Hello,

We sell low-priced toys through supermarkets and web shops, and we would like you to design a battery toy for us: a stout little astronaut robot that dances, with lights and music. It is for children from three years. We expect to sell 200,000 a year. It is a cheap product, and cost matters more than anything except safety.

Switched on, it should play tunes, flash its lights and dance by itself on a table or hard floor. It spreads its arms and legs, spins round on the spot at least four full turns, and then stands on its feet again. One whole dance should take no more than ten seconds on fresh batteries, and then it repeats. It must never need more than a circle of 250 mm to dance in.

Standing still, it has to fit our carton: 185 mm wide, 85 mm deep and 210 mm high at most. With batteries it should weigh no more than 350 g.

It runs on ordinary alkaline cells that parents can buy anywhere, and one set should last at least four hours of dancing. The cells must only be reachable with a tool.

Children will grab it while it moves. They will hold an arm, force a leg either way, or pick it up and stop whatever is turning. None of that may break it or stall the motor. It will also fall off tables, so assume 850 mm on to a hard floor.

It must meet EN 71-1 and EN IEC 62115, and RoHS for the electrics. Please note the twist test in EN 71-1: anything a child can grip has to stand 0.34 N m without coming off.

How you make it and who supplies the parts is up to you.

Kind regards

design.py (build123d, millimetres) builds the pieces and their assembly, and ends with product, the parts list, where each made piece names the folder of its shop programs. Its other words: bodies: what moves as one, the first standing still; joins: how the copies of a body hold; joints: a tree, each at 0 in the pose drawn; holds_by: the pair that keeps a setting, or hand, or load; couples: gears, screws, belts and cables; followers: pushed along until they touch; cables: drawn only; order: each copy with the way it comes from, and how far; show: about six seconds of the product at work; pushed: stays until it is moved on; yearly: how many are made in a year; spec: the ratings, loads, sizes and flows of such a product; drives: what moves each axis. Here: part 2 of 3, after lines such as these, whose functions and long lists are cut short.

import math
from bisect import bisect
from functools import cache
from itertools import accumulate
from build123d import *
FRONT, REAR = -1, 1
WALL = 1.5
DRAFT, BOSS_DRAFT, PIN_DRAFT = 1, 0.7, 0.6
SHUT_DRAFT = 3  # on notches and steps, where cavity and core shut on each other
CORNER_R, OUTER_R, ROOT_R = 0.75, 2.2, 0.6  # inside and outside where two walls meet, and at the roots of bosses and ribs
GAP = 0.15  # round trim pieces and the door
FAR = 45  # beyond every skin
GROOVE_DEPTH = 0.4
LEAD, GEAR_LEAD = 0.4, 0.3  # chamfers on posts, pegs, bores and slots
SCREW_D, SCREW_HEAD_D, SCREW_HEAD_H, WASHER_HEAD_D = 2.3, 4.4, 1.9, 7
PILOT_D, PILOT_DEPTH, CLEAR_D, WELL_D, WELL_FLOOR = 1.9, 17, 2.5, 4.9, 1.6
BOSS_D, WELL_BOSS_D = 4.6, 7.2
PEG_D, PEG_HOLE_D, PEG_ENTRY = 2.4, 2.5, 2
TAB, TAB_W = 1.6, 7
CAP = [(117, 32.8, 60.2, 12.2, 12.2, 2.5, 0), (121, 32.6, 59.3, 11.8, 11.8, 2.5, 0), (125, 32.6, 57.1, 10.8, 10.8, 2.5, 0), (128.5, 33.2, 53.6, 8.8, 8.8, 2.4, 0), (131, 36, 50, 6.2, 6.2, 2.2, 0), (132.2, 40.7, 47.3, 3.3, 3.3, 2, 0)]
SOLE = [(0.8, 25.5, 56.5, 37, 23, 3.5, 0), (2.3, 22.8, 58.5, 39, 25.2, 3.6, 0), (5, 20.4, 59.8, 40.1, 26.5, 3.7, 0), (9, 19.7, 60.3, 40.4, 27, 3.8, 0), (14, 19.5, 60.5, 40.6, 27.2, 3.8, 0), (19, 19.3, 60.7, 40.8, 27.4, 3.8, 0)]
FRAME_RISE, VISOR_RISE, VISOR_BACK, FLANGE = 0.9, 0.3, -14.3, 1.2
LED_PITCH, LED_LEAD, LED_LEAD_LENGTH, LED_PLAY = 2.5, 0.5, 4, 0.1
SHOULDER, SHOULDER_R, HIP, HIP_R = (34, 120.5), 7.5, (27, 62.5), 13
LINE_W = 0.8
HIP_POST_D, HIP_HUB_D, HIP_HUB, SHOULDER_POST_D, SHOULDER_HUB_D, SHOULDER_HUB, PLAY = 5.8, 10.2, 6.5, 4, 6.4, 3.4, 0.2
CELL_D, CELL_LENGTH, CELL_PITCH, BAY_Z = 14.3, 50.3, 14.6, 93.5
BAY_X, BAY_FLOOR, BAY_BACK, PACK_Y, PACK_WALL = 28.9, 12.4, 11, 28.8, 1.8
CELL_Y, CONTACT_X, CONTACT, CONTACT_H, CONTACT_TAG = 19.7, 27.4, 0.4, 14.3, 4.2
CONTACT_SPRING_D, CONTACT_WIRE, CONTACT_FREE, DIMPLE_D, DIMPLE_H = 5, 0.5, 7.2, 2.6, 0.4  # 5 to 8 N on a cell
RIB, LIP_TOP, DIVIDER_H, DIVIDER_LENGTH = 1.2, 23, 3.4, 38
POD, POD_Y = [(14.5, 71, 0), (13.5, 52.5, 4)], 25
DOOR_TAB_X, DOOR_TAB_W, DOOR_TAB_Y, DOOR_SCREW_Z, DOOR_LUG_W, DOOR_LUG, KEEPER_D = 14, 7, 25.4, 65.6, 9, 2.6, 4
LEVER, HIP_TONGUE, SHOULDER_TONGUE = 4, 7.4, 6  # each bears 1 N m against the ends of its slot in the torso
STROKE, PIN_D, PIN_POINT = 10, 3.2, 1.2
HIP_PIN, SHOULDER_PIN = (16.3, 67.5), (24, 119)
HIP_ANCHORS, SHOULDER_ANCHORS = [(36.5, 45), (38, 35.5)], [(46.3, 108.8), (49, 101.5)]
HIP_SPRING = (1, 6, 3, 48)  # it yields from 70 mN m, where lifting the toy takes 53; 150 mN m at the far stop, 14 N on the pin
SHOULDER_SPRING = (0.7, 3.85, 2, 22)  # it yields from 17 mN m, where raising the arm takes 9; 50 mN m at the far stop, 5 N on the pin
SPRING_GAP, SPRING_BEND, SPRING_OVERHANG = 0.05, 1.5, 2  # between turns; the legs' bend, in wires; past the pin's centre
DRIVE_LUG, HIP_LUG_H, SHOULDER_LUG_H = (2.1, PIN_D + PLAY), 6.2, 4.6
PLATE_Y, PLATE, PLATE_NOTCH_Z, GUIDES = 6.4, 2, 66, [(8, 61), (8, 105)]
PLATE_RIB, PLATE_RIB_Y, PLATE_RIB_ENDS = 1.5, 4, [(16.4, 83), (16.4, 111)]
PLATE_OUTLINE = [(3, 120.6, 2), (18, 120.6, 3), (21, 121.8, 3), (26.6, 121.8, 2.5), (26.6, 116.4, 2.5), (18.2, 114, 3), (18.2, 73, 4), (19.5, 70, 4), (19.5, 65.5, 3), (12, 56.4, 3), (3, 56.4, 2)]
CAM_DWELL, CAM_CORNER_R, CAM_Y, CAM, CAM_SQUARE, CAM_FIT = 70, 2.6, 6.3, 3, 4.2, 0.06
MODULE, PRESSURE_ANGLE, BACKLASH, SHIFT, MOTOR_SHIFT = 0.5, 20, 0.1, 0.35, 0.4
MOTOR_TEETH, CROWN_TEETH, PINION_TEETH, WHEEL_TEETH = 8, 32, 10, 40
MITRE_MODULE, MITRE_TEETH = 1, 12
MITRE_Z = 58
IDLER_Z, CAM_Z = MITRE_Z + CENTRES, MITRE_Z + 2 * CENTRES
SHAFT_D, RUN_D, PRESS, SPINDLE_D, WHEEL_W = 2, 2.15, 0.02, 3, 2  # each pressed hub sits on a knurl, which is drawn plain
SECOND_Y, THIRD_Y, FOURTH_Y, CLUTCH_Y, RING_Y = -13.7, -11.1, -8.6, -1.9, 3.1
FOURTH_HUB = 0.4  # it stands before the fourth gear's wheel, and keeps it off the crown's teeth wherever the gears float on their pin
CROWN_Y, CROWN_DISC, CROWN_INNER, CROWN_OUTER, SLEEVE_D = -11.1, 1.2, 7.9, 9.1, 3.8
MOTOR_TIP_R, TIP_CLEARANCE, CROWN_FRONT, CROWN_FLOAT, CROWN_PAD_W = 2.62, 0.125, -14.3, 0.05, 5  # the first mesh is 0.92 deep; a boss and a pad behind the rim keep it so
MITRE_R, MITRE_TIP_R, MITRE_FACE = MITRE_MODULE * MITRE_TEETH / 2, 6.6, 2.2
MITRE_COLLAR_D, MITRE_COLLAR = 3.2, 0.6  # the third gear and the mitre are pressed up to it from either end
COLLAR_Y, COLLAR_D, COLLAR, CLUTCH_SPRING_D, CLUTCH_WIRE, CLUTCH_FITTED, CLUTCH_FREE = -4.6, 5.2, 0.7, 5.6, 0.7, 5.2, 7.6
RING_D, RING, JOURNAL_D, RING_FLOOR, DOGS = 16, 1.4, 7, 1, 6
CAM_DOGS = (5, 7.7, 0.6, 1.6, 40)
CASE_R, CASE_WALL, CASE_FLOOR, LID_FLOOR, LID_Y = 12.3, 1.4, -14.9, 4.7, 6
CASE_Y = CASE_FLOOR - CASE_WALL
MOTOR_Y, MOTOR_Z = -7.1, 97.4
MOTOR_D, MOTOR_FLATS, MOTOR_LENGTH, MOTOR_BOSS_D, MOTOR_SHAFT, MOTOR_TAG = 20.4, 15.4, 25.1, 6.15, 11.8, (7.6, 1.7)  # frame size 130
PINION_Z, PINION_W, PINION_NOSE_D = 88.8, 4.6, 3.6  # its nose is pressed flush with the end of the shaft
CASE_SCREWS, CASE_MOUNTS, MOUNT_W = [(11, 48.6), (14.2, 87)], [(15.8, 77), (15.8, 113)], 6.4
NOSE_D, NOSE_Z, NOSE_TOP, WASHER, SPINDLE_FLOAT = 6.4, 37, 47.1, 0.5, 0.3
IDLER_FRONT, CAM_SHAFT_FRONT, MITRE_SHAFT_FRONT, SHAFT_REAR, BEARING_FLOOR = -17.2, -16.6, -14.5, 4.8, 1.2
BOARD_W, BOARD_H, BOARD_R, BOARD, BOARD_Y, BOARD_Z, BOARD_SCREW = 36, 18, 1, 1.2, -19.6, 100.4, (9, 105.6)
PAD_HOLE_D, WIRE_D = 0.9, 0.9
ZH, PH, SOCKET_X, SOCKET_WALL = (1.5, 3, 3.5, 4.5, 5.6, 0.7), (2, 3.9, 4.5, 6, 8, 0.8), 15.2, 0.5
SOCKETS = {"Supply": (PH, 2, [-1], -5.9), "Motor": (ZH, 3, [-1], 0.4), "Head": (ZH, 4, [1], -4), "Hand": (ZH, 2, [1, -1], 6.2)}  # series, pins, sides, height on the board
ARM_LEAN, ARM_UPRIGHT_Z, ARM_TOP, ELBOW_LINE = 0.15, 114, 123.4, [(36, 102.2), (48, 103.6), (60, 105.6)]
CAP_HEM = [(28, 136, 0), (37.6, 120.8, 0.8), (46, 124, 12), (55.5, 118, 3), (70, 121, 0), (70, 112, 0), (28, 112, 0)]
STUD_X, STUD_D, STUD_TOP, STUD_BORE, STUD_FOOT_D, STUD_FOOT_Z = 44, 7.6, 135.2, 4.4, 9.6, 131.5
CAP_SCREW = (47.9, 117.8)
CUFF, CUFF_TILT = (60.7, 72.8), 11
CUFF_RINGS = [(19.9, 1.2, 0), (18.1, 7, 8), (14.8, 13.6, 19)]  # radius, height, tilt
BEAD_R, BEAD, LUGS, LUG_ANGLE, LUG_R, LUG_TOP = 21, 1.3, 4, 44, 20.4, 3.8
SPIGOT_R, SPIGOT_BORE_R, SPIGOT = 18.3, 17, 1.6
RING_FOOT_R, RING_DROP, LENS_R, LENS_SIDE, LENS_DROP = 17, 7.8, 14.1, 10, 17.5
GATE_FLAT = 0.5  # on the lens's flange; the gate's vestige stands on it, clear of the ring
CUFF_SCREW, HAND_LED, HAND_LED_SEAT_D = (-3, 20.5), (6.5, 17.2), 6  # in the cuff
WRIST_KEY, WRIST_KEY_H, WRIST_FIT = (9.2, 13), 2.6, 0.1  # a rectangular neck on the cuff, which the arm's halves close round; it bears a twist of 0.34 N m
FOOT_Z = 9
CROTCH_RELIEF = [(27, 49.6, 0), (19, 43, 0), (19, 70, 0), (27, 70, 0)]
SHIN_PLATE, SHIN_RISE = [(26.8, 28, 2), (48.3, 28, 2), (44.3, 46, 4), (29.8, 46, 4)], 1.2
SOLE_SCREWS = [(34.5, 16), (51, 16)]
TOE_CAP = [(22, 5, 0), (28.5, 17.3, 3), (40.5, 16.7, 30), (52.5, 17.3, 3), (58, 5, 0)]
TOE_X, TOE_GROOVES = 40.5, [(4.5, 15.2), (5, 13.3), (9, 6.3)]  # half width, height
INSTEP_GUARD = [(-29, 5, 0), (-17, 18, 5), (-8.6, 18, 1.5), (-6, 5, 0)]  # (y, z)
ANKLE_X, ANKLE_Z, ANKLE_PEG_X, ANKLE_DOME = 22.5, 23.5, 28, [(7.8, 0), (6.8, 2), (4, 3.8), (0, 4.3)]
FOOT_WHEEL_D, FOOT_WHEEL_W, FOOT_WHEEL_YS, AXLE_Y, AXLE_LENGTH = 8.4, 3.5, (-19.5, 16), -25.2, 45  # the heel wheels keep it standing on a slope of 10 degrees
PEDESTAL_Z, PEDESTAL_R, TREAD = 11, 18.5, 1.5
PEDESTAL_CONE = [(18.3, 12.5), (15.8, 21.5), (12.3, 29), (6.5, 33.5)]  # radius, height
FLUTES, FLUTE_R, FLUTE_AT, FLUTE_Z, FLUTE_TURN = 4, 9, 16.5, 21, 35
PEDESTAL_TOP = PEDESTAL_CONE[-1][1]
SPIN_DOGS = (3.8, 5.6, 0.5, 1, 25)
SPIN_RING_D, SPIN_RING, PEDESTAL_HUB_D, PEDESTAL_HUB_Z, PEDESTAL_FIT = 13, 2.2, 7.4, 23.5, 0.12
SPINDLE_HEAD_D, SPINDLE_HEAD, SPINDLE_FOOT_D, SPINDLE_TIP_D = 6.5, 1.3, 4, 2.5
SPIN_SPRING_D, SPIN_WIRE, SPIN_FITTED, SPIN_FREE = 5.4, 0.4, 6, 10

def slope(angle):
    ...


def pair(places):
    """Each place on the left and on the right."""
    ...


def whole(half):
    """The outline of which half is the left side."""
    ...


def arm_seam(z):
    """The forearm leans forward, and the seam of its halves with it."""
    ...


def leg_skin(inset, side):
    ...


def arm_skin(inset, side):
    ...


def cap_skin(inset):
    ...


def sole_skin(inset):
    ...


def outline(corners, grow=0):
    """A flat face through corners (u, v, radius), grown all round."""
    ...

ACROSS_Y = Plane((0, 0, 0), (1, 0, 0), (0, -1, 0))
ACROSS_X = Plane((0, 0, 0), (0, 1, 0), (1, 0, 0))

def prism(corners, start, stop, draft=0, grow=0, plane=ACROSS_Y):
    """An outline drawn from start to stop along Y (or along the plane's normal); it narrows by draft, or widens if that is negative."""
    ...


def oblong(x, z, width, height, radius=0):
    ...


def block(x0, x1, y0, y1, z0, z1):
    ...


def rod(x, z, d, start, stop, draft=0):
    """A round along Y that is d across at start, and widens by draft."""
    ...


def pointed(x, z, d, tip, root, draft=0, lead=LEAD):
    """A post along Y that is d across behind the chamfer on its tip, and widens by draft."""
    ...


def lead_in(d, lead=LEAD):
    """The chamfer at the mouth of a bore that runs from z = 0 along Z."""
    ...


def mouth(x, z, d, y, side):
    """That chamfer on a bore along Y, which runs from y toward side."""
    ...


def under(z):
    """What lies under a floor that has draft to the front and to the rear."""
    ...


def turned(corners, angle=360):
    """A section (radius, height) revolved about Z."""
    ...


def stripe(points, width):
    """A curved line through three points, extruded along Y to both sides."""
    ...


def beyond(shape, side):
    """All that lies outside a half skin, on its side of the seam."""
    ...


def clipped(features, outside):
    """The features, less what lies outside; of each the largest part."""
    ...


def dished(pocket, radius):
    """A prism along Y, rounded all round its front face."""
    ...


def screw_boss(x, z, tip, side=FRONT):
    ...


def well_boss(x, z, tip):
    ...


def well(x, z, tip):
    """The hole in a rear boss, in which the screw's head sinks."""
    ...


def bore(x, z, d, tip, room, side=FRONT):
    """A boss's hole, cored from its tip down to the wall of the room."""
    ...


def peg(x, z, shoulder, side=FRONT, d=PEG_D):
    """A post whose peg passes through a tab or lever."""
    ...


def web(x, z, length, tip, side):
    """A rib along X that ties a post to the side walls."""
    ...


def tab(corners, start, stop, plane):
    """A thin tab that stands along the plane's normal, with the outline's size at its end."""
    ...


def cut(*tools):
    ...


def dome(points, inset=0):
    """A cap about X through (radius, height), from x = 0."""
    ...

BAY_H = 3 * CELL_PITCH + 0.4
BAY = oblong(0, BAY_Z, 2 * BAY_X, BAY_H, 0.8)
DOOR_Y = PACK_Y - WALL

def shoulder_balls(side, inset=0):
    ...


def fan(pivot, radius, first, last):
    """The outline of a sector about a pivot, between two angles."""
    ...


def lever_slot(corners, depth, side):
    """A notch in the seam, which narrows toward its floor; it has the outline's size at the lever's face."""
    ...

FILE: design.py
def make_battery_door():
    top, bottom = BAY_Z + BAY_H / 2, BAY_Z - BAY_H / 2
    with BuildPart() as door:
        add(prism(BAY, DOOR_Y, PACK_Y, grow=0.1))
        with BuildSketch(ACROSS_Y.offset(-PACK_Y)), Locations((0, BAY_Z)):
            RectangleRounded(2 * BAY_X - 12, BAY_H - 12, 4)
            RectangleRounded(2 * BAY_X - 14, BAY_H - 14, 3, mode=Mode.SUBTRACT)
        extrude(amount=GROOVE_DEPTH, mode=Mode.SUBTRACT)
        for x in (DOOR_TAB_X, -DOOR_TAB_X):
            add(prism([(DOOR_Y + 0.5, top + 0.1), (DOOR_Y - 0.4, top + 0.1), (DOOR_Y - 0.4, top + PACK_WALL), (DOOR_TAB_Y + 0.3, top + PACK_WALL), (DOOR_TAB_Y, top), (DOOR_TAB_Y, top - 1.5), (DOOR_Y + 0.5, top - 1.5)], x - DOOR_TAB_W / 2, x + DOOR_TAB_W / 2, plane=ACROSS_X))
        add(prism(whole([(DOOR_LUG_W / 2, bottom + 1.4), (DOOR_LUG_W / 2, DOOR_SCREW_Z - 3.8, 3.8)]), POD_Y, POD_Y + DOOR_LUG))
        cut(rod(0, DOOR_SCREW_Z, CLEAR_D, POD_Y - 1, PACK_Y), rod(0, DOOR_SCREW_Z, WELL_D, POD_Y + WALL, PACK_Y))
    return door.part


LINK_W, TERMINAL_W = 2 * CELL_PITCH - 1.6, CELL_PITCH - 1.6
TAG_OFFSET, TAG_W, TAG_HOLE_D = 3, 3.4, 1.2
TAG_HOLE = (TAG_OFFSET, TAG_W / 2 - CONTACT_TAG)
LINK_TAG, LINK_DIMPLES, DIMPLE_Y = -CELL_PITCH / 2 - TAG_OFFSET, (CELL_PITCH / 2, -CELL_PITCH / 2), CELL_Y - BAY_FLOOR
CONTACT_FITTED = 2 * CONTACT_X - DIMPLE_H - CELL_LENGTH


def contact_outline(width, tag, length=CONTACT_TAG):
    """A plate with a tag that passes through the bay's floor."""
    corners = [(width / 2, 0, 0.8), (width / 2, CONTACT_H, 0.8), (-width / 2, CONTACT_H, 0.8), (-width / 2, 0, 0.8)]
    end = 1 if length == CONTACT_TAG else 0
    return corners + [(tag - TAG_W / 2, 0, 0.3), (tag - TAG_W / 2, -length, end), (tag + TAG_W / 2, -length, end), (tag + TAG_W / 2, 0, 0.3)]


def contact_plate(corners, dimples):
    """A rigid plate; a dimple meets a cell's plus pole, or centres a spring."""
    with BuildPart() as plate:
        extrude(outline(corners), CONTACT, (0, 0, 1))
        for z, mode in ((0, Mode.ADD), (CONTACT, Mode.SUBTRACT)):
            with Locations(*((x, DIMPLE_Y, z - DIMPLE_H / 2) for x in dimples)):
                Cone(DIMPLE_D / 2, DIMPLE_D / 2 + DIMPLE_H, DIMPLE_H, mode=mode)
    return plate.part


def make_contact_link(bent=True):  # its tag is bent over behind the bay's floor
    under_floor = BAY_BACK - BAY_FLOOR - 0.05
    if not bent:
        return contact_plate(contact_outline(LINK_W, LINK_TAG), LINK_DIMPLES)
    foot = -CONTACT_TAG - under_floor
    with BuildPart() as link:
        add(contact_plate(contact_outline(LINK_W, LINK_TAG, 0.6), LINK_DIMPLES))
        add(prism([(-0.6, 0), (-0.6, CONTACT), (under_floor - CONTACT, CONTACT, 2 * CONTACT), (under_floor - CONTACT, foot), (under_floor, foot), (under_floor, 0, CONTACT)], LINK_TAG - TAG_W / 2, LINK_TAG + TAG_W / 2, plane=ACROSS_X))
    return link.part


def make_contact_terminal():
    with BuildPart() as terminal:
        add(contact_plate(contact_outline(TERMINAL_W, TAG_OFFSET), [0]))
        with Locations(TAG_HOLE):
            Hole(TAG_HOLE_D / 2)
    return terminal.part


def coil(outer, wire, length):
    with BuildPart() as spring:
        with BuildSketch():
            Circle(outer / 2)
            Circle(outer / 2 - wire, mode=Mode.SUBTRACT)
        extrude(amount=length)
    return spring.part


def make_contact_spring():
    return coil(CONTACT_SPRING_D, CONTACT_WIRE, CONTACT_FITTED)


# Arms

CUFF_PLACE = Location((CUFF[0], arm_seam(CUFF[1] + CUFF_RINGS[-1][1]), CUFF[1]), (0, -CUFF_TILT, 0))
WRIST = Plane(Location((0, 0, CUFF_RINGS[-1][1]), (0, -CUFF_RINGS[-1][2], 0)))
WRIST_SCREW = (CUFF_PLACE * Pos(CUFF_SCREW[0], 0, CUFF_SCREW[1])).position
ARM_SCREWS = [(*CAP_SCREW, 0), (WRIST_SCREW.X, WRIST_SCREW.Z, WRIST_SCREW.Y)]
TAB_ROOM = TAB / 2 + 0.05


def arm_outside(side):
    half = [(arm_seam(60), 60), (FAR * side, 60), (FAR * side, 140), (arm_seam(140), 140)]
    return prism(half, 20, 90, plane=ACROSS_X).translate((0, 0.3 * side, 0)) - arm_skin(WALL / 2, side)


def over_arm(side):
    return Location((0, arm_seam(ARM_TOP), ARM_TOP), (-SHUT_DRAFT * side, 0, 0)) * block(20, 70, -20, 20, 0, 10)


def arm_slot(side):
    """For the lever, and in front of it the hand's wires; above it the thin edge beside the shoulder is cut back."""
    half, wires = LEVER / 2 + GAP, 2.4 * WIRE_D
    return lever_slot(fan(SHOULDER, 14.5, -72, -25), half + wires * (side == FRONT), side) + lever_slot(fan(SHOULDER, 9.4, -40, 30), half + wires, side)


def under_wrist(side, inset=0, draft=DRAFT):
    return CUFF_PLACE * WRIST.location * Rot(draft * side, 0, 0) * block(-30, 30, -30, 30, -20, inset)


def wrist_opening(side):
    """In the floor of the forearm, for the cuff's neck and lamp."""
    (width, depth), x, lamp = (size / 2 + WRIST_FIT for size in WRIST_KEY), CUFF_SCREW[0], HAND_LED_SEAT_D / 2 + 2 * PLAY
    end, lean = HAND_LED[0] + lamp, depth * slope(SHUT_DRAFT)
    corners = [(x - width - 1.5 * lean, -3), (x - width, depth), (x + width, depth), (x + width + lean / 2, lamp), (end, lamp, 2), (end + lean, -3)]
    return CUFF_PLACE * prism([(u, side * v, *r) for u, v, *r in corners], CUFF_RINGS[1][1], CUFF_SCREW[1], plane=Plane.XY) - under_wrist(side, -1, SHUT_DRAFT)


def arm_half(side):
    outside = arm_outside(side)
    with BuildPart() as arm:
        add(arm_skin(0, side))
        cut(stripe(ELBOW_LINE, LINE_W) - arm_skin(GROOVE_DEPTH, side))
        cut(arm_skin(WALL, side) - under_wrist(side, WALL), under_wrist(side), over_arm(side))
        cut(wrist_opening(side))
        cut(rod(*SHOULDER, 2 * SHOULDER_R + 1, -2 * side, 20 * side, DRAFT))
        cut(arm_slot(side))
        if side == FRONT:
            add(clipped([*(screw_boss(x, z, y - TAB_ROOM) for x, z, y in ARM_SCREWS), *(peg(*p, LEVER / 2) for p in SHOULDER_ANCHORS)], outside))
            cut(*(bore(x, z, PILOT_D, y - TAB_ROOM, arm_skin(WALL, side)) for x, z, y in ARM_SCREWS))
        else:
            add(clipped([*(well_boss(x, z, y + TAB_ROOM) for x, z, y in ARM_SCREWS), *(screw_boss(*p, LEVER / 2 + 0.05, REAR) for p in SHOULDER_ANCHORS)], outside))
            cut(*(well(x, z, y + TAB_ROOM) for x, z, y in ARM_SCREWS), *(rod(*p, PEG_HOLE_D, 0, LEVER / 2 + PEG_ENTRY + 0.3) for p in SHOULDER_ANCHORS))
    return arm.part


@cache
def make_arm_left_front():
    return arm_half(FRONT)


@cache
def make_arm_left_rear():
    return arm_half(REAR)


def mirrored(piece):
    with BuildPart() as part:
        add(piece.mirror(Plane.YZ))
    return part.part


def make_arm_right_front():
    return mirrored(make_arm_left_front())


def make_arm_right_rear():
    return mirrored(make_arm_left_rear())


def eye(x, z, root, slant=0):
    """A tab that stands along Z from root, with a screw's hole at (x, z)."""
    end = z + math.copysign(TAB_W / 2 - 0.4, z - root)
    return tab(oblong(x, 0, TAB_W - 0.4, TAB - 0.1), root, end, Plane.XY) - rod(x, z, CLEAR_D, -2, 2)


def stud(inset=0):
    top = STUD_TOP - 1.2 - inset if inset else STUD_TOP
    return Pos(STUD_X, 0, 0) * turned([(0, CAP[-1][0] - 4), (STUD_D / 2 + 0.2 - inset, CAP[-1][0] - 4), (STUD_D / 2 - 0.1 - inset, top, 0.6), (0, top)])


def make_shoulder_cap():
    with BuildPart() as cap:
        add(cap_skin(0))
        add(stud())
        add(Solid.make_cone(STUD_FOOT_D / 2 + 0.5, STUD_D / 2 - 0.2, 2, Plane((STUD_X, 0, STUD_FOOT_Z - 0.5))) - cap_skin(WALL / 2))
        cut(cap_skin(WALL) + stud(WALL))
        cut(Solid.make_cylinder(STUD_BORE / 2, 2, Plane((STUD_X, 0, STUD_TOP - 1.2))))
        cut(prism(CAP_HEM, -20, 20), shoulder_balls(0, -0.5)[0])
        add(eye(*CAP_SCREW, STUD_TOP) & (cap_skin(WALL / 2) + stud(WALL / 2) + block(40, 56, -2, 2, 100, ARM_TOP)))
    return cap.part


def cuff_body(inset=0):
    rings = [(SPIGOT_BORE_R + (WALL - inset) * 0.8, -SPIGOT - 1, 0), *((r - 1.1 * inset, h, t) for r, h, t in CUFF_RINGS[1:])] if inset else CUFF_RINGS
    planes = [Plane(Location((0, 0, h), (0, -t, 0))).offset(-inset * (k == 2)) for k, (_, h, t) in enumerate(rings)]
    return Solid.make_loft([Wire.make_circle(r, plane) for (r, _, _), plane in zip(rings, planes)], ruled=bool(inset))


def wrist_key():
    """A rectangular wall on the cuff's top, across which the tab stands."""
    section, foot = oblong(CUFF_SCREW[0], 0, *WRIST_KEY, 2), CUFF_RINGS[-1][1] - 4
    with BuildPart() as key:
        add(prism(section, foot, CUFF_SCREW[1], BOSS_DRAFT, 0.03, Plane.XY))
        cut(prism(section, foot - 1, CUFF_SCREW[1] + 1, -BOSS_DRAFT, -WALL, Plane.XY))
        split(bisect_by=WRIST.offset(WRIST_KEY_H), keep=Keep.BOTTOM)
        split(bisect_by=WRIST.offset(-WALL / 2))
    return key.part


def make_cuff():
    x, top = HAND_LED
    with BuildPart() as cuff:
        add(cuff_body())
        add(turned([(0, -SPIGOT), (SPIGOT_R, -SPIGOT), (SPIGOT_R, 0), (BEAD_R, 0), (BEAD_R - 0.1, BEAD + 0.1, 0.6), (0, BEAD + 0.1)]))
        lug = turned([(SPIGOT_R, BEAD - 0.3), (LUG_R, BEAD - 0.3), (LUG_R - 0.4, LUG_TOP, 0.6), (SPIGOT_R, LUG_TOP)], LUG_ANGLE)
        add([lug.rotate(Axis.Z, 360 * k / LUGS - LUG_ANGLE / 2) for k in range(LUGS)])
        add(wrist_key())
        add([eye(*CUFF_SCREW, CUFF_RINGS[-1][1] - 3), Solid.make_cone(HAND_LED_SEAT_D / 2, HAND_LED_SEAT_D / 2 - 0.2, 3, Plane((x, 0, top - 3)))])
        cut(cuff_body(WALL), Solid.make_cylinder((3 + LED_PLAY) / 2, 10, Plane((x, 0, top - 9))))
    return cuff.part


def make_cuff_ring():
    seat = -SPIGOT - FLANGE
    with BuildPart() as ring:
        with BuildSketch(Plane.XZ):
            add(outline([(BEAD_R, 0), (BEAD_R - 0.1, -BEAD, 0.5), (CUFF_RINGS[0][0], -BEAD - 0.3), (RING_FOOT_R, -RING_DROP, 1.5), (LENS_R + GAP, -RING_DROP), (LENS_R + GAP, WALL - RING_DROP),
                         (RING_FOOT_R - 1.2, WALL - RING_DROP), (SPIGOT_BORE_R + 0.2, seat), (SPIGOT_R + 0.03, seat), (SPIGOT_R + 0.03, 0)]))
        revolve(axis=Axis.Z)
    return ring.part


def lens_dome(inset, top):
    radius = LENS_R - inset
    return turned([(0, top), (radius, top), (radius - 0.4, inset - LENS_DROP, LENS_DROP - LENS_SIDE + 3 - inset), (0, inset - LENS_DROP)])


def make_hand_lens():
    with BuildPart() as lens:
        with BuildSketch(Plane.XY.offset(-SPIGOT)):
            Circle(SPIGOT_R - GAP)
            with Locations((SPIGOT_R - GAP, 0)):
                Rectangle(2 * GATE_FLAT, SPIGOT_R, mode=Mode.SUBTRACT)
        extrude(amount=-FLANGE)
        add(lens_dome(0, -SPIGOT - FLANGE / 2))
        fillet(lens.edges(Select.NEW), CORNER_R)
        cut(lens_dome(FLANGE, 0))
        fillet(lens.faces().sort_by(Axis.Z)[-1].inner_wires().edges(), CORNER_R + FLANGE)
    return lens.part


# Legs

WHEEL_Z = FOOT_WHEEL_D / 2
AXLE_BOSS_ENDS = {FRONT: FOOT_WHEEL_YS[0] + FOOT_WHEEL_W + PLAY, REAR: FOOT_WHEEL_YS[1] - PLAY}
LEG_SCREWS = [(*HIP_ANCHORS[0], LEVER / 2), *((*p, TAB_ROOM + 0.1) for p in SOLE_SCREWS)]


def hip_hollow(side, grow=0):
    """The thigh's top follows the pelvis round the hip."""
    return rod(*HIP, 2 * (HIP_R + grow), -2 * side, 30 * side, DRAFT) + prism(CROTCH_RELIEF, -2 * side, 30 * side, -DRAFT, grow)


def axle_hole(side):
    return rod(HIP[0], WHEEL_Z, SHAFT_D + 0.1, AXLE_BOSS_ENDS[side], -side, PIN_DRAFT)


def axle_boss(side):
    end = AXLE_BOSS_ENDS[side]
    return rod(HIP[0], WHEEL_Z, SHAFT_D + 2 * RIB, end, 0, BOSS_DRAFT) + prism(oblong(HIP[0], (WHEEL_Z + FOOT_Z + 1) / 2, WALL + 0.3, FOOT_Z + 1 - WHEEL_Z), 0, end, BOSS_DRAFT)


def leg_room(side, inset=WALL):
    return leg_skin(inset, side).cut(hip_hollow(side, inset), under(FOOT_Z + inset))


def leg_slots():
    """For the sole's lugs, the ankle cap's tab and the lever."""
    return [*(block(x - TAB_W / 2 - GAP, x + TAB_W / 2 + GAP, -TAB / 2 - 0.3, TAB / 2 + 0.3, FOOT_Z - 2, FOOT_Z + 3) for x, _ in SOLE_SCREWS),
            block(ANKLE_X - 1, ANKLE_X + 3, -TAB / 2 - GAP, TAB / 2 + GAP, ANKLE_Z - TAB_W / 2 + 0.5, ANKLE_Z + TAB_W / 2 - 0.5),
            prism(fan(HIP, HIP_R + 3, -81, -42), -LEVER / 2 - GAP, LEVER / 2 + GAP)]


def leg_half(side):
    outside, room = beyond(leg_skin(WALL / 2, side), side), leg_room(side).solid()
    room = room.fillet(CORNER_R, [e for e in room.edges() if side * (e @ 0.5).Y > WALL])
    anchors = [*((p, LEVER / 2) for p in HIP_ANCHORS[1:]), ((ANKLE_PEG_X, ANKLE_Z), TAB / 2 + 0.1)]
    webs = [web(x, z, FAR, LEVER / 2 + 0.5, side) for x, z in HIP_ANCHORS]
    with BuildPart() as leg:
        add(leg_skin(0, side))
        if side == FRONT:
            add(prism(SHIN_PLATE, -5, -FAR) & leg_skin(-SHIN_RISE, side))
        cut(hip_hollow(side), under(FOOT_Z), room)
        add(axle_boss(side))
        cut(axle_hole(side))
        cut(*leg_slots())
        if side == FRONT:
            add(clipped([*(screw_boss(x, z, -y) for x, z, y in LEG_SCREWS), *(peg(*p, y) for p, y in anchors), *webs], outside))
            cut(*(bore(x, z, PILOT_D, -y, leg_skin(WALL, side)) for x, z, y in LEG_SCREWS))
        else:
            add(clipped([*(well_boss(*s) for s in LEG_SCREWS), *(screw_boss(*p, y + 0.05, REAR) for p, y in anchors), *webs], outside))
            cut(*(well(*s) for s in LEG_SCREWS), *(bore(*p, PEG_HOLE_D, y, leg_skin(WALL, side), REAR) for p, y in anchors))
    return leg.part


@cache
def make_leg_left_front():
    return leg_half(FRONT)


@cache
def make_leg_left_rear():
    return leg_half(REAR)


def make_leg_right_front():
    return mirrored(make_leg_left_front())


def make_leg_right_rear():
    return mirrored(make_leg_left_rear())


def above_sole():
    """What lies over the sole's rim, but for the toe cap and the guard at the instep."""
    kept = [under(FOOT_Z), prism(TOE_CAP, -28, -50), prism(INSTEP_GUARD, 10, 26, plane=ACROSS_X)]
    return block(11, 69, -49.5, 49.5, 0, 40).cut(*kept)


def sole_windows():
    """For the wheels, and the axle's boss between them."""
    return [*(block(HIP[0] - WHEEL_Z - 0.3, HIP[0] + WHEEL_Z + 0.3, y - 0.3, y + FOOT_WHEEL_W + 0.3, -1, FOOT_Z + 1) for y in FOOT_WHEEL_YS), block(HIP[0] - 2.7, HIP[0] + 2.7, *FOOT_WHEEL_YS, -1, WHEEL_Z)]


def toe_grooves():
    return [prism(oblong(TOE_X, z, 2 * w, LINE_W, 0.3), -30, -50) for w, z in TOE_GROOVES]


@cache
def make_sole_left():
    with BuildPart() as sole:
        add(sole_skin(0))
        cut(*clipped(toe_grooves(), sole_skin(GROOVE_DEPTH)))
        cut(sole_skin(WALL), above_sole())
        add([eye(x, z, SOLE[0][0] + WALL / 2) for x, z in SOLE_SCREWS])
        add([tab(oblong(HIP[0], y, 5, RIB), 0, WHEEL_Z + 1, Plane.XY) & sole_skin(WALL / 2) for y in (AXLE_Y - RIB / 2 - PLAY, AXLE_Y + AXLE_LENGTH + RIB / 2 + PLAY)])
        cut(*sole_windows())
    return sole.part


def make_sole_right():
    return mirrored(make_sole_left())


def make_ankle_cap():
    reach = ANKLE_PEG_X - ANKLE_X
    with BuildPart() as cap:
        add(dome(ANKLE_DOME))
        cut(dome(ANKLE_DOME, WALL))
        add(tab(oblong(0, 0, TAB - 0.1, TAB_W - 1.5), ANKLE_DOME[-1][1] - 0.9, -reach - 2.6, ACROSS_X))
        cut(rod(-reach, 0, PEG_HOLE_D, -2, 2))
    return cap.part


def make_foot_wheel():
    with BuildPart() as wheel:
        with BuildSketch(Plane.XZ):
            add(outline([(RUN_D / 2, 0), (WHEEL_Z, 0, 0.4), (WHEEL_Z - 0.05, FOOT_WHEEL_W, 0.4), (RUN_D / 2, FOOT_WHEEL_W)]))
        revolve(axis=Axis.Z)
    return wheel.part


# Levers, springs and limb plate

def lever(pivot, pin, anchors, holes, tongue, post_d, hub_d, hub, spring, lug_h):
    """A flat lever about the origin: a hub that carries the spring, a lug between the spring's legs, and a tongue that the limb's halves clamp."""
    pin, first, second = (Vector(*p) - Vector(*pivot) for p in (pin, *anchors))
    (wire_d, radius, *_), (length, width) = spring, DRIVE_LUG
    lug_at, heading, bore_d = radius + wire_d / 2 + PLAY + length / 2, math.degrees(math.atan2(pin.Y, pin.X)), post_d + 1.5 * PLAY
    with BuildPart() as part:
        with BuildSketch(ACROSS_Y):
            Circle(radius + wire_d / 4)
            with Locations(Rot(0, 0, heading) * Pos(lug_at / 2, 0)):
                RectangleRounded(lug_at + length + PLAY, width + 0.8, 1.3)
            SlotCenterPoint(first / 2, first, tongue)
            SlotCenterPoint((first + second) / 2, second, tongue - 0.1)
            for spot, d in zip((first, second), holes):
                with Locations(spot):
                    Circle(d / 2, mode=Mode.SUBTRACT)
        extrude(amount=LEVER / 2, both=True)
        add([pointed(0, 0, hub_d, way * hub, 0, BOSS_DRAFT, LEAD / 2) for way in (1, -1)])
        add([prism(oblong(lug_at, 0, length, width, wire_d), way * LEVER / 2, way * lug_h, PIN_DRAFT).rotate(Axis.Y, -heading) for way in (1, -1)])
        cut(*(rod(0, 0, bore_d, 0, way * hub, BOSS_DRAFT) for way in (1, -1)))
        cut(*(mouth(0, 0, bore_d, way * hub, -way) for way in (1, -1)))
    return part.part


def make_hip_lever():
    return lever(HIP, HIP_PIN, HIP_ANCHORS, (CLEAR_D, PEG_HOLE_D), HIP_TONGUE, HIP_POST_D, HIP_HUB_D, HIP_HUB, HIP_SPRING, HIP_LUG_H)


def make_shoulder_lever():
    return lever(SHOULDER, SHOULDER_PIN, SHOULDER_ANCHORS, (PEG_HOLE_D, PEG_HOLE_D), SHOULDER_TONGUE, SHOULDER_POST_D, SHOULDER_HUB_D, SHOULDER_HUB, SHOULDER_SPRING, SHOULDER_LUG_H)


def scissor_legs(pivot, pin, spring):
    """Half the distance between a spring's legs, the angle by which each end of the coil passes the middle, and where the legs begin and end."""
    wire_d, radius, *_ = spring
    bend, half = SPRING_BEND * wire_d, (DRIVE_LUG[1] + wire_d) / 2 - 0.03
    past = math.asin((half - bend) / (radius + bend))
    reach = max(math.dist(pivot, (pin[0], pin[1] - drop)) for drop in (0, STROKE))
    return half, math.degrees(past), (radius + bend) * math.cos(past), round(reach + SPRING_OVERHANG, 1)


def scissor_spring(pivot, pin, spring):
    """A coil about Z whose ends cross and are bent out along X; pushed apart, they wind it up."""
    wire_d, radius, turns, _ = spring
    half, past, root, tip = scissor_legs(pivot, pin, spring)
    pitch = wire_d + SPRING_GAP
    turning = Helix(pitch, pitch * (turns + past / 180), radius, mode=Mode.PRIVATE).rotate(Axis.Z, -past)
    with BuildPart() as part:
        with BuildLine() as path:
            add(turning)
            for end, way in ((0, -1), (1, 1)):
                start, heading = turning @ end, turning % end * way
                bend = TangentArc(start, (root, way * half, start.Z + heading.Z * SPRING_BEND * wire_d), tangent=heading)
                leg = Line(bend @ 1, bend @ 1 + bend % 1 * (tip - root))
        with BuildSketch(Plane(leg @ 1, z_dir=leg % 1)):
            Circle(wire_d / 2)
        sweep(path=path.wire())
    return part.part


def make_hip_spring():
    return scissor_spring(HIP, HIP_PIN, HIP_SPRING)


def make_shoulder_spring():
    return scissor_spring(SHOULDER, SHOULDER_PIN, SHOULDER_SPRING)


CAM_SPAN = STROKE / (2 - 2 * math.sin(math.radians(CAM_DWELL / 2)))
CAM_HIGH = CAM_SPAN + CAM_CORNER_R
CAM_LOW = CAM_HIGH - STROKE


def plate_openings():
    """The cam's window and the four guide slots."""
    with BuildSketch(ACROSS_Y.offset(-PLATE_Y)) as openings:
        with Locations((0, CAM_Z + (CAM_HIGH - CAM_LOW + PLAY) / 2)):
            RectangleRounded(2 * CAM_HIGH + 1, CAM_HIGH + CAM_LOW + PLAY, 2)
        with Locations(*((x, z + STROKE / 2) for x, z in pair(GUIDES))):
            SlotCenterToCenter(STROKE + PLAY, BOSS_D + 1.5 * PLAY, rotation=90)
    return openings.sketch

def make_limb_plate():
    with BuildPart() as plate:
        add(prism(whole([*PLATE_OUTLINE, (3, PLATE_NOTCH_Z, 1)]), PLATE_Y, PLATE_Y + PLATE))
        extrude(plate_openings(), amount=-PLATE, mode=Mode.SUBTRACT)
        chamfer([e for w in plate.faces().sort_by(Axis.Y)[0].inner_wires() for e in w.edges()], LEAD)
        with BuildSketch(ACROSS_Y.offset(-PLATE_Y)):
            for low, high in zip(*(pair([end]) for end in PLATE_RIB_ENDS)):
                SlotCenterPoint((Vector(*low) + Vector(*high)) / 2, high, PLATE_RIB)
        extrude(amount=PLATE_Y - PLATE_RIB_Y, taper=DRAFT)
        add([pointed(*p, PIN_D - 0.05, LEVER / 2 - PIN_POINT, PLATE_Y + 1, 0.55, PIN_POINT) for p in pair([HIP_PIN, SHOULDER_PIN])])
    return plate.part


def make_cam():
    """Of constant breadth, with a dwell at each end of the stroke. It slips on to the clutch ring's square, where the back of the torso keeps it."""
    def at(radius, angle, centre=Vector()):
        return centre + Vector(radius, 0).rotate(Axis.Z, angle)

    half, breadth = CAM_DWELL / 2, CAM_HIGH + CAM_LOW
    up, down = at(CAM_SPAN, half), at(CAM_SPAN, -half)
    arcs = [(Vector(), CAM_HIGH, -half, half), (up, CAM_CORNER_R, half, 90), (down, breadth - CAM_CORNER_R, 90, 180 - half),
            (Vector(), CAM_LOW, 180 - half, 180 + half), (up, breadth - CAM_CORNER_R, 180 + half, 270), (down, CAM_CORNER_R, 270, 360 - half)]
    with BuildPart() as cam:
        with BuildSketch():
            with BuildLine():
                for centre, radius, first, last in arcs:
                    CenterArc(centre, radius, first, last - first)
            make_face()
            Rectangle(CAM_SQUARE + CAM_FIT, CAM_SQUARE + CAM_FIT, mode=Mode.SUBTRACT)
        extrude(amount=CAM)
        chamfer(cam.faces().sort_by(Axis.Z)[-1].outer_wire().edges(), 1.5 * LEAD)
    return cam.part


# Gears

def involute(angle):
    return math.tan(angle) - angle


def half_tooth(teeth, shift, radius):
    """Half the angle that a spur tooth takes up at a radius."""
    pitch, pressure = MODULE * teeth / 2, math.radians(PRESSURE_ANGLE)
    thickness = MODULE * (math.pi / 2 + 2 * shift * math.tan(pressure)) - BACKLASH / 2
    return thickness / (2 * pitch) + involute(pressure) - involute(math.acos(min(pitch * math.cos(pressure) / radius, 1)))


def toothed(teeth, flank, turn=0):
    """The outline of a wheel; flank: (radius, half angle) from root to tip. A tooth points along X, or a gap if turn is a half."""
    edges = []
    for k in range(teeth):
        def at(radius, angle, step=k):
            angle += 2 * math.pi * (step + turn) / teeth
            return Vector(radius * math.cos(angle), radius * math.sin(angle))

        rising, falling = [at(r, -a) for r, a in flank], [at(r, a) for r, a in reversed(flank)]
        edges += [Edge.make_three_point_arc(*rising), Edge.make_line(rising[-1], falling[0]), Edge.make_three_point_arc(*falling), Edge.make_line(falling[-1], at(flank[0][0], -flank[0][1], k + 1))]
    return Face(Wire(edges))


def spur_radii(teeth, shift):
    pitch = MODULE * teeth / 2
    return pitch - MODULE * (1.25 - shift), MOTOR_TIP_R if teeth == MOTOR_TEETH else pitch + MODULE * (shift + (0.95 if teeth == WHEEL_TEETH else 0.85))


def spur(teeth, shift, turn=0):
    root, tip = spur_radii(teeth, shift)
    base = MODULE * teeth / 2 * math.cos(math.radians(PRESSURE_ANGLE))
    foot = half_tooth(teeth, shift, root) * (root / base if root < base else 1) ** 0.3
    middle = max((root + tip) / 2, base + 0.1)
    return toothed(teeth, [(root, foot), (middle, half_tooth(teeth, shift, middle)), (tip, half_tooth(teeth, shift, tip))], turn)


def make_motor_pinion():
    with BuildPart() as pinion:
        extrude(spur(MOTOR_TEETH, MOTOR_SHIFT), PINION_W, (0, 0, 1))
        with BuildSketch():
            Circle(PINION_NOSE_D / 2)
        extrude(amount=MOTOR_Z - MOTOR_SHAFT - PINION_Z, taper=PIN_DRAFT)
        Hole((SHAFT_D - PRESS) / 2)
        cut(Plane((0, 0, PINION_W), z_dir=(0, 0, -1)) * lead_in(SHAFT_D, GEAR_LEAD))
    return pinion.part


def compound_gear(pinion_w, hole):
    with BuildPart() as gear:
        extrude(spur(WHEEL_TEETH, -SHIFT, 0.5), WHEEL_W, (0, 0, 1))
        extrude(Pos(0, 0, WHEEL_W) * spur(PINION_TEETH, SHIFT), pinion_w, (0, 0, 1))
        Hole(hole / 2)
    return gear.part


def make_second_gear():
    with BuildPart() as gear:
        add(compound_gear(FOURTH_Y - PLAY - SECOND_Y - WHEEL_W, RUN_D))
        cut(lead_in(RUN_D, GEAR_LEAD))
    return gear.part


def make_third_gear():
    length = -MITRE_R - MITRE_COLLAR - THIRD_Y
    with BuildPart() as gear:
        add(compound_gear(length - WHEEL_W, SHAFT_D - PRESS))
        cut(Plane((0, 0, length), z_dir=(0, 0, -1)) * lead_in(SHAFT_D, GEAR_LEAD))
    return gear.part


FOURTH_LENGTH = RING_Y - FOURTH_Y


def make_fourth_gear():
    with BuildPart() as gear:
        add(compound_gear(FOURTH_LENGTH - WHEEL_W, SHAFT_D))
        split(bisect_by=Plane.XY.offset(FOURTH_HUB))
        with BuildSketch():
            Circle(SLEEVE_D / 2)
        extrude(amount=FOURTH_HUB)
        with BuildSketch(Plane.XY.offset(WHEEL_W)):
            Circle(spur_radii(PINION_TEETH, SHIFT)[1] + 0.3)
        extrude(amount=CLUTCH_Y - CAM_DOGS[2] - 3 * PLAY - FOURTH_Y - WHEEL_W, taper=DRAFT)
        ends = SHAFT_D / 2 + 0.05 + FOURTH_LENGTH / 2 * slope(PIN_DRAFT)
        cut(turned([(0, 0), (ends, 0), (SHAFT_D / 2 + 0.05, FOURTH_LENGTH / 2), (ends, FOURTH_LENGTH), (0, FOURTH_LENGTH)]))
        cut(lead_in(2 * ends, GEAR_LEAD))
    return gear.part


def crown_section(radius, foot):
    """A crown tooth across, at a radius: the rack that rolls on the motor's pinion there."""
    root, tip = spur_radii(MOTOR_TEETH, MOTOR_SHIFT)
    rolling = radius * MOTOR_TEETH / CROWN_TEETH
    pressure = math.acos(MODULE * MOTOR_TEETH / 2 * math.cos(math.radians(PRESSURE_ANGLE)) / rolling)
    half = rolling * (math.pi / MOTOR_TEETH - half_tooth(MOTOR_TEETH, MOTOR_SHIFT, rolling)) - BACKLASH / 2
    levels = [(MOTOR_Y - CROWN_Y - depth, half + (depth - rolling) * math.tan(pressure)) for depth in (MOTOR_Y - CROWN_Y - foot, root + TIP_CLEARANCE)]
    return Wire.make_polygon([(radius, way * width, z) for way, (z, width) in ((-1, levels[0]), (1, levels[0]), (1, levels[1]), (-1, levels[1]))])


def make_crown_gear():
    tooth = Solid.make_loft([crown_section(r, CROWN_DISC - 0.05) for r in (CROWN_INNER, CROWN_OUTER - 0.1)], ruled=True)
    with BuildPart() as gear:
        with BuildSketch():
            Circle(CROWN_OUTER)
        extrude(amount=CROWN_DISC)
        add([tooth.rotate(Axis.Z, 360 * (k + 0.5) / CROWN_TEETH) for k in range(CROWN_TEETH)])
        extrude(spur(PINION_TEETH, SHIFT), CROWN_Y - CROWN_FRONT, (0, 0, -1))
        add(Solid.make_cone(SLEEVE_D / 2 + 0.08, SLEEVE_D / 2, COLLAR_Y - PLAY - CROWN_Y))
        Hole(RUN_D / 2)
        cut(Plane((0, 0, COLLAR_Y - PLAY - CROWN_Y), z_dir=(0, 0, -1)) * lead_in(RUN_D, GEAR_LEAD))
    return gear.part


def mitre_teeth(turn):
    """Teeth on a cone of 45 degrees whose apex is the origin; their back lies at z = -MITRE_R."""
    cone, distance = math.pi / 4, MITRE_R * math.sqrt(2)
    virtual = MITRE_TEETH / math.cos(cone)
    flank = []
    for height in (-1.25 * MITRE_MODULE, 0, 0.9 * MITRE_MODULE):
        half = half_tooth(virtual, 0, (distance + height) * MODULE / MITRE_MODULE) / math.cos(cone)
        flank.append((MITRE_R * math.tan(cone + math.atan(height / distance)), half))
    back, shrink = toothed(MITRE_TEETH, flank, turn).outer_wire(), 1 - MITRE_FACE / MITRE_R
    teeth = Solid.make_loft([back.translate((0, 0, -MITRE_R)), back.scale(shrink, about=(0, 0, 0)).translate((0, 0, -MITRE_R * shrink))], ruled=True)
    return teeth & Solid.make_cylinder(MITRE_TIP_R, MITRE_R + 1, Plane((0, 0, -MITRE_R - 1)))


def make_drive_mitre():
    with BuildPart() as mitre:
        add(mitre_teeth(0.5))
        add(Solid.make_cone(SLEEVE_D / 2, SLEEVE_D / 2 - 0.05, MITRE_R, Plane((0, 0, 1 - MITRE_R))))
        Hole((SHAFT_D - PRESS) / 2)
        cut(Pos(0, 0, -MITRE_R) * lead_in(SHAFT_D, GEAR_LEAD))
    return mitre.part


def make_spindle_mitre():
    with BuildPart() as mitre:
        add(mitre_teeth(0))
        with BuildSketch(Plane.XY.offset(-MITRE_R)):
            Circle(SPINDLE_D / 2 + WALL)
        extrude(amount=NOSE_TOP + SPINDLE_FLOAT + MITRE_R - MITRE_Z, taper=DRAFT)
        Hole((SPINDLE_TIP_D - PRESS) / 2)
    return mitre.part


def dogs(sizes, grow=0):
    """A clutch's face teeth, which hang from z = 0."""
    inner, outer, height, width, flank = sizes
    flare = height / slope(flank)
    corners = [(-width / 2 - grow, -height - grow), (width / 2 + grow, -height - grow), (width / 2 + flare + 2 * grow, 0), (-width / 2 - flare - 2 * grow, 0)]
    return [prism(corners, inner - 2 * grow, outer + 2 * grow, plane=ACROSS_X).rotate(Axis.Z, 360 * k / DOGS) for k in range(DOGS)]


def make_clutch_wheel():
    with BuildPart() as wheel:
        extrude(spur(WHEEL_TEETH, -SHIFT, 0.5), RING_Y - CLUTCH_Y, (0, 0, -1))
        cut(*dogs(CAM_DOGS, 0.04))
        with BuildSketch(Plane.XY.offset(COLLAR_Y + COLLAR + CLUTCH_FITTED - RING_Y)):
            Circle(RING_D / 2 - 0.5)
            Circle(SLEEVE_D / 2 + 0.05, mode=Mode.SUBTRACT)
        extrude(amount=CLUTCH_Y - RING_Y, taper=-DRAFT, mode=Mode.SUBTRACT)
        Hole(RUN_D / 2)
    return wheel.part


CAM_SHAFT_REAR = CAM_Y + CAM - RING_FLOOR


def make_clutch_ring():
    with BuildPart() as ring:
        with BuildSketch():
            Circle(RING_D / 2)
        extrude(amount=RING)
        add(dogs(CAM_DOGS))
        with BuildSketch():
            Circle(JOURNAL_D / 2)
        extrude(amount=CAM_Y - RING_Y)
        chamfer(ring.faces().sort_by(Axis.Z)[-1].edges(), GEAR_LEAD)
        with BuildSketch(Plane.XY.offset(CAM_Y - RING_Y)):
            Rectangle(CAM_SQUARE, CAM_SQUARE)
        extrude(amount=CAM)
        chamfer(ring.faces().sort_by(Axis.Z)[-1].edges(), LEAD)
        with BuildSketch():  # the shaft is pressed in down to the floor of this hole, which sets the spring's length
            Circle((SHAFT_D - PRESS) / 2)
        extrude(amount=CAM_SHAFT_REAR - RING_Y, mode=Mode.SUBTRACT)
        cut(lead_in(SHAFT_D, GEAR_LEAD))
    return ring.part


def make_clutch_spring():
    return coil(CLUTCH_SPRING_D, CLUTCH_WIRE, CLUTCH_FITTED)


def shaft_section(d, first, last, steps=()):
    return [(0, first), (d / 2 - 0.2, first), (d / 2, first + 0.3), *steps, (d / 2, last - 0.3), (d / 2 - 0.2, last), (0, last)]


def collar(d, start, length):
    return [(SHAFT_D / 2, start), (d / 2, start), (d / 2, start + length), (SHAFT_D / 2, start + length)]


CAM_SHAFT = shaft_section(SHAFT_D, CAM_SHAFT_FRONT, CAM_SHAFT_REAR, collar(COLLAR_D, COLLAR_Y, COLLAR))
MITRE_SHAFT = shaft_section(SHAFT_D, MITRE_SHAFT_FRONT, SHAFT_REAR, collar(MITRE_COLLAR_D, -MITRE_R - MITRE_COLLAR, MITRE_COLLAR))
SPIN_SPRING_Z, SPINDLE_STEP_Z, SPINDLE_TOP = PEDESTAL_HUB_Z - SPIN_FITTED, NOSE_TOP + SPINDLE_FLOAT, MITRE_Z - MITRE_R + MITRE_FACE
# The ring and the mitre are pressed down on to the spindle's two steps
SPINDLE = [(0, SPIN_SPRING_Z - SPINDLE_HEAD), (SPINDLE_HEAD_D / 2 - LEAD, SPIN_SPRING_Z - SPINDLE_HEAD), (SPINDLE_HEAD_D / 2, SPIN_SPRING_Z - SPINDLE_HEAD + LEAD), (SPINDLE_HEAD_D / 2, SPIN_SPRING_Z),
           (SPINDLE_FOOT_D / 2, SPIN_SPRING_Z), (SPINDLE_FOOT_D / 2, PEDESTAL_TOP), (SPINDLE_D / 2, PEDESTAL_TOP), (SPINDLE_D / 2, SPINDLE_STEP_Z),
           (SPINDLE_TIP_D / 2, SPINDLE_STEP_Z), (SPINDLE_TIP_D / 2, SPINDLE_TOP - LEAD), (SPINDLE_TIP_D / 2 - GEAR_LEAD, SPINDLE_TOP), (0, SPINDLE_TOP)]


def shaft(section):
    with BuildPart() as part:
        with BuildSketch(Plane.XZ):
            Polygon(*section, align=None)
        revolve(axis=Axis.Z)
    return part.part


def make_cam_shaft():
    return shaft(CAM_SHAFT)


def make_mitre_shaft():
    return shaft(MITRE_SHAFT)


def make_spindle():
    return shaft(SPINDLE)


# Gearbox

MOTOR_END = MOTOR_Z + MOTOR_LENGTH
CASE = whole([(CASE_R, MOTOR_END + CASE_WALL + PLAY, 1.8), (CASE_R, MITRE_Z - CASE_R, CASE_R - 0.5)])


def nose(side):
    return turned([(0, NOSE_Z), (NOSE_D / 2, NOSE_Z), (NOSE_D / 2, NOSE_TOP - 0.5), (0, NOSE_TOP - 0.5)], 180).rotate(Axis.Z, 90 - 90 * side)


def spindle_bore():
    """With a flat seat for the mitre's hub."""
    bore_r, seat_r = (SPINDLE_D + RUN_D - SHAFT_D) / 2, SPINDLE_D / 2 + WALL + 0.3
    return turned([(0, NOSE_Z - 1), (bore_r, NOSE_Z - 1), (bore_r, NOSE_TOP), (seat_r, NOSE_TOP), (seat_r, NOSE_TOP + 2), (0, NOSE_TOP + 2)])


def motor_notches():
    """The seat of the motor's front boss, and the notch for its rear boss and tags; both are open to the lid."""
    seat = MOTOR_BOSS_D / 2 + 0.05
    notches = [(seat, MOTOR_Z, seat, seat - 0.1, BOSS_DRAFT), (MOTOR_TAG[0] + 1.4, MOTOR_END + 1, seat + 0.3, 1, SHUT_DRAFT)]
    return [prism(whole([(half, MOTOR_Y - depth, radius), (half + (1 + depth - MOTOR_Y) * slope(draft), 1)]), z - 2, z + 2, plane=Plane.XY) for half, z, depth, radius, draft in notches]


def mount_ears(start, stop, draft=0):
    root = CASE_R - CASE_WALL - CORNER_R
    return [prism([(way * u, z + up * MOUNT_W / 2, r) for u, up, r in ((root, -1, 0), (x + 3, -1, 3), (x + 3, 1, 3), (root, 1, 0))], start, stop, draft) for x, z in CASE_MOUNTS for way in (1, -1)]


def mount_pads():
    """On the wall behind each ear; a pad leans the other way, for the core, and is rounded into its ear."""
    section = [(CASE_R - 1, 0), (CASE_R + 0.1, 0), (CASE_R + 0.3, CASE_FLOOR, CORNER_R), (CASE_R + 2, CASE_FLOOR), (CASE_R + 2, CASE_FLOOR - LEAD), (CASE_R - 1, CASE_FLOOR - LEAD)]
    pads = [prism([(way * u, *rest) for u, *rest in section], z - MOUNT_W, z + MOUNT_W, plane=Plane.XY) for _, z in CASE_MOUNTS for way in (1, -1)]
    return [pad & steel for pad, steel in zip(pads, mount_ears(CASE_FLOOR, 1, -SHUT_DRAFT))]


def case_room():
    """Below and above the rib that the motor stands on. The corners are rounded, but for the two in which the ends of the motor's can lie."""
    rib = prism(oblong(0, MOTOR_Z - RIB / 2 - 0.2, 2 * CASE_R, RIB), 0, CASE_FLOOR - 0.5, -0.55)
    gears, motor = (prism(CASE, 0, CASE_FLOOR, BOSS_DRAFT, -CASE_WALL) - rib).solids().sort_by(Axis.Z)
    corners = gears.faces().sort_by(Axis.Y)[0].edges() + gears.faces().sort_by(Axis.Z)[-1].edges().sort_by(Axis.Y)[1:3]
    flat = motor & block(-MOTOR_FLATS / 2, MOTOR_FLATS / 2, CASE_FLOOR - 1, CASE_FLOOR + 1, MOTOR_END - 1, MOTOR_END + 1)
    return [gears.fillet(CORNER_R, corners), motor.fillet(CORNER_R, motor.faces().sort_by(Axis.Y)[0].edges().sort_by(Axis.Z)[1:]), flat]


def case_pilots():
    return [rod(*p, PILOT_D, 0, -9, -PIN_DRAFT) for p in pair(CASE_SCREWS)]


def make_gearbox_case():
    with BuildPart() as case:
        add([dished(prism(CASE, 0, CASE_Y, BOSS_DRAFT), CASE_WALL), nose(FRONT), *mount_ears(CASE_Y, CASE_FLOOR)])
        add([rod(*p, BOSS_D, -9, 0, BOSS_DRAFT) for p in pair(CASE_SCREWS)])
        add(mount_pads())
        add([rod(0, z, BOSS_D, end - BEARING_FLOOR, CASE_Y + 0.5) for z, end in ((CAM_Z, CAM_SHAFT_FRONT), (IDLER_Z, IDLER_FRONT))])
        cut(*case_room())
        add([prism(oblong(way * (MOTOR_D / 2 + 0.8), z, 1.3, RIB), 0, CASE_FLOOR - 0.5, -0.55) for way in (1, -1) for z in (MOTOR_Z + 4, MOTOR_END - 5)])
        add([rod(0, MITRE_Z, SLEEVE_D + 0.1, THIRD_Y - PLAY, CASE_FLOOR - 0.5, DRAFT), rod(0, IDLER_Z, BOSS_D, SECOND_Y - PLAY, CASE_FLOOR - 0.5)])
        add([rod(0, CAM_Z, BOSS_D, CROWN_FRONT - CROWN_FLOAT, CASE_FLOOR - 0.5), prism(oblong(0, CAM_Z + CROWN_INNER + 0.3, CROWN_PAD_W, RIB), CROWN_Y - CROWN_FLOAT, CASE_FLOOR - 0.5, -DRAFT)])
        cut(rod(0, MITRE_Z, RUN_D, THIRD_Y, MITRE_SHAFT_FRONT - PLAY, -PIN_DRAFT), rod(0, IDLER_Z, SHAFT_D + 0.04, IDLER_FRONT - PLAY / 2, SECOND_Y, 0.55), rod(0, CAM_Z, RUN_D, 0, CAM_SHAFT_FRONT - PLAY))
        cut(*(mouth(0, z, RUN_D, y, FRONT) for z, y in ((MITRE_Z, THIRD_Y - PLAY), (IDLER_Z, SECOND_Y - PLAY), (CAM_Z, CROWN_FRONT - CROWN_FLOAT))))
        cut(*motor_notches(), spindle_bore())
        cut(*case_pilots(), *(rod(*p, CLEAR_D, CASE_FLOOR + 1, CASE_Y - 1) for p in pair(CASE_MOUNTS)))
    return case.part


def make_gearbox_lid():
    post_top = PLATE_Y + PLATE + PLAY
    with BuildPart() as lid:
        add([prism(CASE, 0, LID_Y, BOSS_DRAFT), nose(REAR)])
        add([rod(*p, BOSS_D + 1.4, 0, WELL_FLOOR) for p in pair(CASE_SCREWS)])
        cut(prism(CASE, 0, LID_FLOOR, BOSS_DRAFT, -CASE_WALL))
        add([rod(0, MITRE_Z, SLEEVE_D + 0.2, 1 + PLAY, LID_FLOOR + 0.5, DRAFT), rod(0, IDLER_Z, SLEEVE_D + 0.1, RING_Y + 0.1, LID_FLOOR + 0.5)])
        for p in pair(GUIDES):
            add([pointed(*p, BOSS_D, post_top, LID_Y - 0.5, PIN_DRAFT), rod(*p, WASHER_HEAD_D, LID_Y - 0.5, PLATE_Y - 0.1), rod(*p, BOSS_D - 0.2, MOTOR_Y + MOTOR_FLATS / 2 + 0.05, LID_FLOOR + 0.5, DRAFT)])
        add(prism(oblong(0, MOTOR_END - 5, MOTOR_D - 8, RIB), MOTOR_Y + MOTOR_FLATS / 2 + 0.05, LID_FLOOR + 0.5, -DRAFT))
        add(prism(oblong(0, MOTOR_Z - RIB / 2 - 0.2, MOTOR_BOSS_D - 0.5, RIB - 0.1), MOTOR_Y + MOTOR_BOSS_D / 2 + 0.03, LID_FLOOR + 0.5, -0.55))  # it holds the motor's boss in its seat
        cut(rod(0, MITRE_Z, RUN_D, 1, SHAFT_REAR + PLAY, -PIN_DRAFT), rod(0, IDLER_Z, SHAFT_D + 0.05, 0, SHAFT_REAR + PLAY), rod(0, CAM_Z, JOURNAL_D + PLAY, 0, LID_Y + 1), spindle_bore())
        cut(mouth(0, MITRE_Z, RUN_D, 1 + PLAY, REAR), mouth(0, IDLER_Z, SHAFT_D + 0.05, RING_Y + 0.1, REAR), mouth(0, CAM_Z, JOURNAL_D + PLAY, LID_FLOOR, REAR))
        cut(prism(oblong(0, MITRE_Z - MITRE_R + MITRE_FACE / 2, 2 * MITRE_R - 1.5, MITRE_FACE + 1, 0.5), LID_FLOOR - 1, LID_Y + 1))  # for the spindle's mitre
        cut(*(rod(*p, PILOT_D, post_top, post_top - 6, -PIN_DRAFT) for p in pair(GUIDES)), *(rod(*p, CLEAR_D, -1, 3) + rod(*p, WELL_D, WELL_FLOOR, LID_Y + 1, DRAFT) for p in pair(CASE_SCREWS)))
    return lid.part


# Pedestal

def pedestal_body(inset=0):
    """The fluted cone."""
    (r0, z0), (r1, z1), (r2, z2), (r3, z3) = PEDESTAL_CONE
    side = Edge.make_spline([(r0 - inset, 0, z0 - 0.2 * inset), (r1 - inset, 0, z1 - 0.3 * inset), (r2 - 0.9 * inset, 0, z2 - 0.6 * inset), (r3 - 0.3 * inset, 0, z3 - inset)])
    cone = Solid.revolve(Face(Wire([side, *Wire.make_polygon([side @ 1, (0, 0, (side @ 1).Z), (0, 0, (side @ 0).Z), side @ 0], close=False).edges()])), 360, Axis.Z)
    scoop = Pos(FLUTE_AT, 0, 0) * turned([(0, FLUTE_Z - inset), (FLUTE_R + inset - 0.6, FLUTE_Z - inset, 1.2 + inset), (FLUTE_R + inset + 0.6, z3 + 2), (0, z3 + 2)])
    return cone.cut(*(scoop.rotate(Axis.Z, 360 * (k + 0.5) / FLUTES) for k in range(FLUTES)))


def spin_dogs(grow=0):
    """They stand on the pedestal's top."""
    return [Plane((0, 0, PEDESTAL_TOP), (1, 0, 0), (0, 0, -1)) * dog for dog in dogs(SPIN_DOGS, grow)]


def make_pedestal():
    bore_r, length = (SPINDLE_FOOT_D + PEDESTAL_FIT) / 2, PEDESTAL_TOP - PEDESTAL_HUB_Z
    with BuildPart() as pedestal:
        add(pedestal_body())
        cut(pedestal_body(WALL))
        add(spin_dogs())
        with BuildSketch(Plane.XY.offset(PEDESTAL_TOP - 0.5)):
            Circle(PEDESTAL_HUB_D / 2)
        extrude(amount=0.5 - length, taper=DRAFT)
        ends = bore_r + length / 2 * slope(0.55)
        cut(turned([(0, PEDESTAL_HUB_Z), (ends, PEDESTAL_HUB_Z), (bore_r, PEDESTAL_HUB_Z + length / 2), (ends, PEDESTAL_TOP), (0, PEDESTAL_TOP)]))
        with BuildSketch(Plane.XY.offset(PEDESTAL_Z)):
            Circle(PEDESTAL_R - WALL - 0.1)
        extrude(amount=TREAD + 1.6, mode=Mode.SUBTRACT)
    return pedestal.part


def make_spindle_ring():
    bore_r, top = (SPINDLE_D - PRESS) / 2, PEDESTAL_TOP + SPIN_RING
    with BuildPart() as ring:
        with BuildSketch(Plane.XZ):
            add(outline([(bore_r + GEAR_LEAD, PEDESTAL_TOP), (SPIN_RING_D / 2, PEDESTAL_TOP), (SPIN_RING_D / 2 - 0.6, top, 1), (NOSE_D / 2 + 0.3, top), (NOSE_D / 2 + 0.2, NOSE_Z - WASHER), (bore_r, NOSE_Z - WASHER), (bore_r, PEDESTAL_TOP + GEAR_LEAD)]))
        revolve(axis=Axis.Z)
        cut(*spin_dogs(0.04))
    return ring.part


def make_spindle_spring():
    return coil(SPIN_SPRING_D, SPIN_WIRE, SPIN_FITTED)


def make_tread():
    grip = PEDESTAL_R - WALL - 0.13
    with BuildPart() as tread:
        with BuildSketch(Plane.XZ):
            add(outline([(grip - 1.5, 0), (PEDESTAL_R, 0, 0.5), (PEDESTAL_R, TREAD), (grip, TREAD), (grip, TREAD + 1.5), (grip - 1.5, TREAD + 1.5)]))
        revolve(axis=Axis.Z)
    return tread.part


# Board and bought parts

def pin_row(name):
    """A connector's pins about its middle, from the top down."""
    (pitch, *_), count, _, _ = SOCKETS[name]
    return [pitch * ((count - 1) / 2 - k) for k in range(count)]


def socket_pads(name, way):
    return [(way * SOCKET_X, SOCKETS[name][3] + v) for v in pin_row(name)]


def make_board():
    with BuildPart() as board:
        with BuildSketch():
            RectangleRounded(BOARD_W, BOARD_H, BOARD_R)
            with Locations(*pair([(BOARD_SCREW[0], BOARD_SCREW[1] - BOARD_Z)])):
                Circle(CLEAR_D / 2, mode=Mode.SUBTRACT)
            with Locations(*pair([(LED_PITCH / 2, 0)])):
                Circle(PAD_HOLE_D / 2, mode=Mode.SUBTRACT)
            for name, (series, _, sides, _) in SOCKETS.items():
                with Locations(*(pad for way in sides for pad in socket_pads(name, way))):
                    Circle(series[-1] / 2, mode=Mode.SUBTRACT)
        extrude(amount=BOARD)
    return board.part
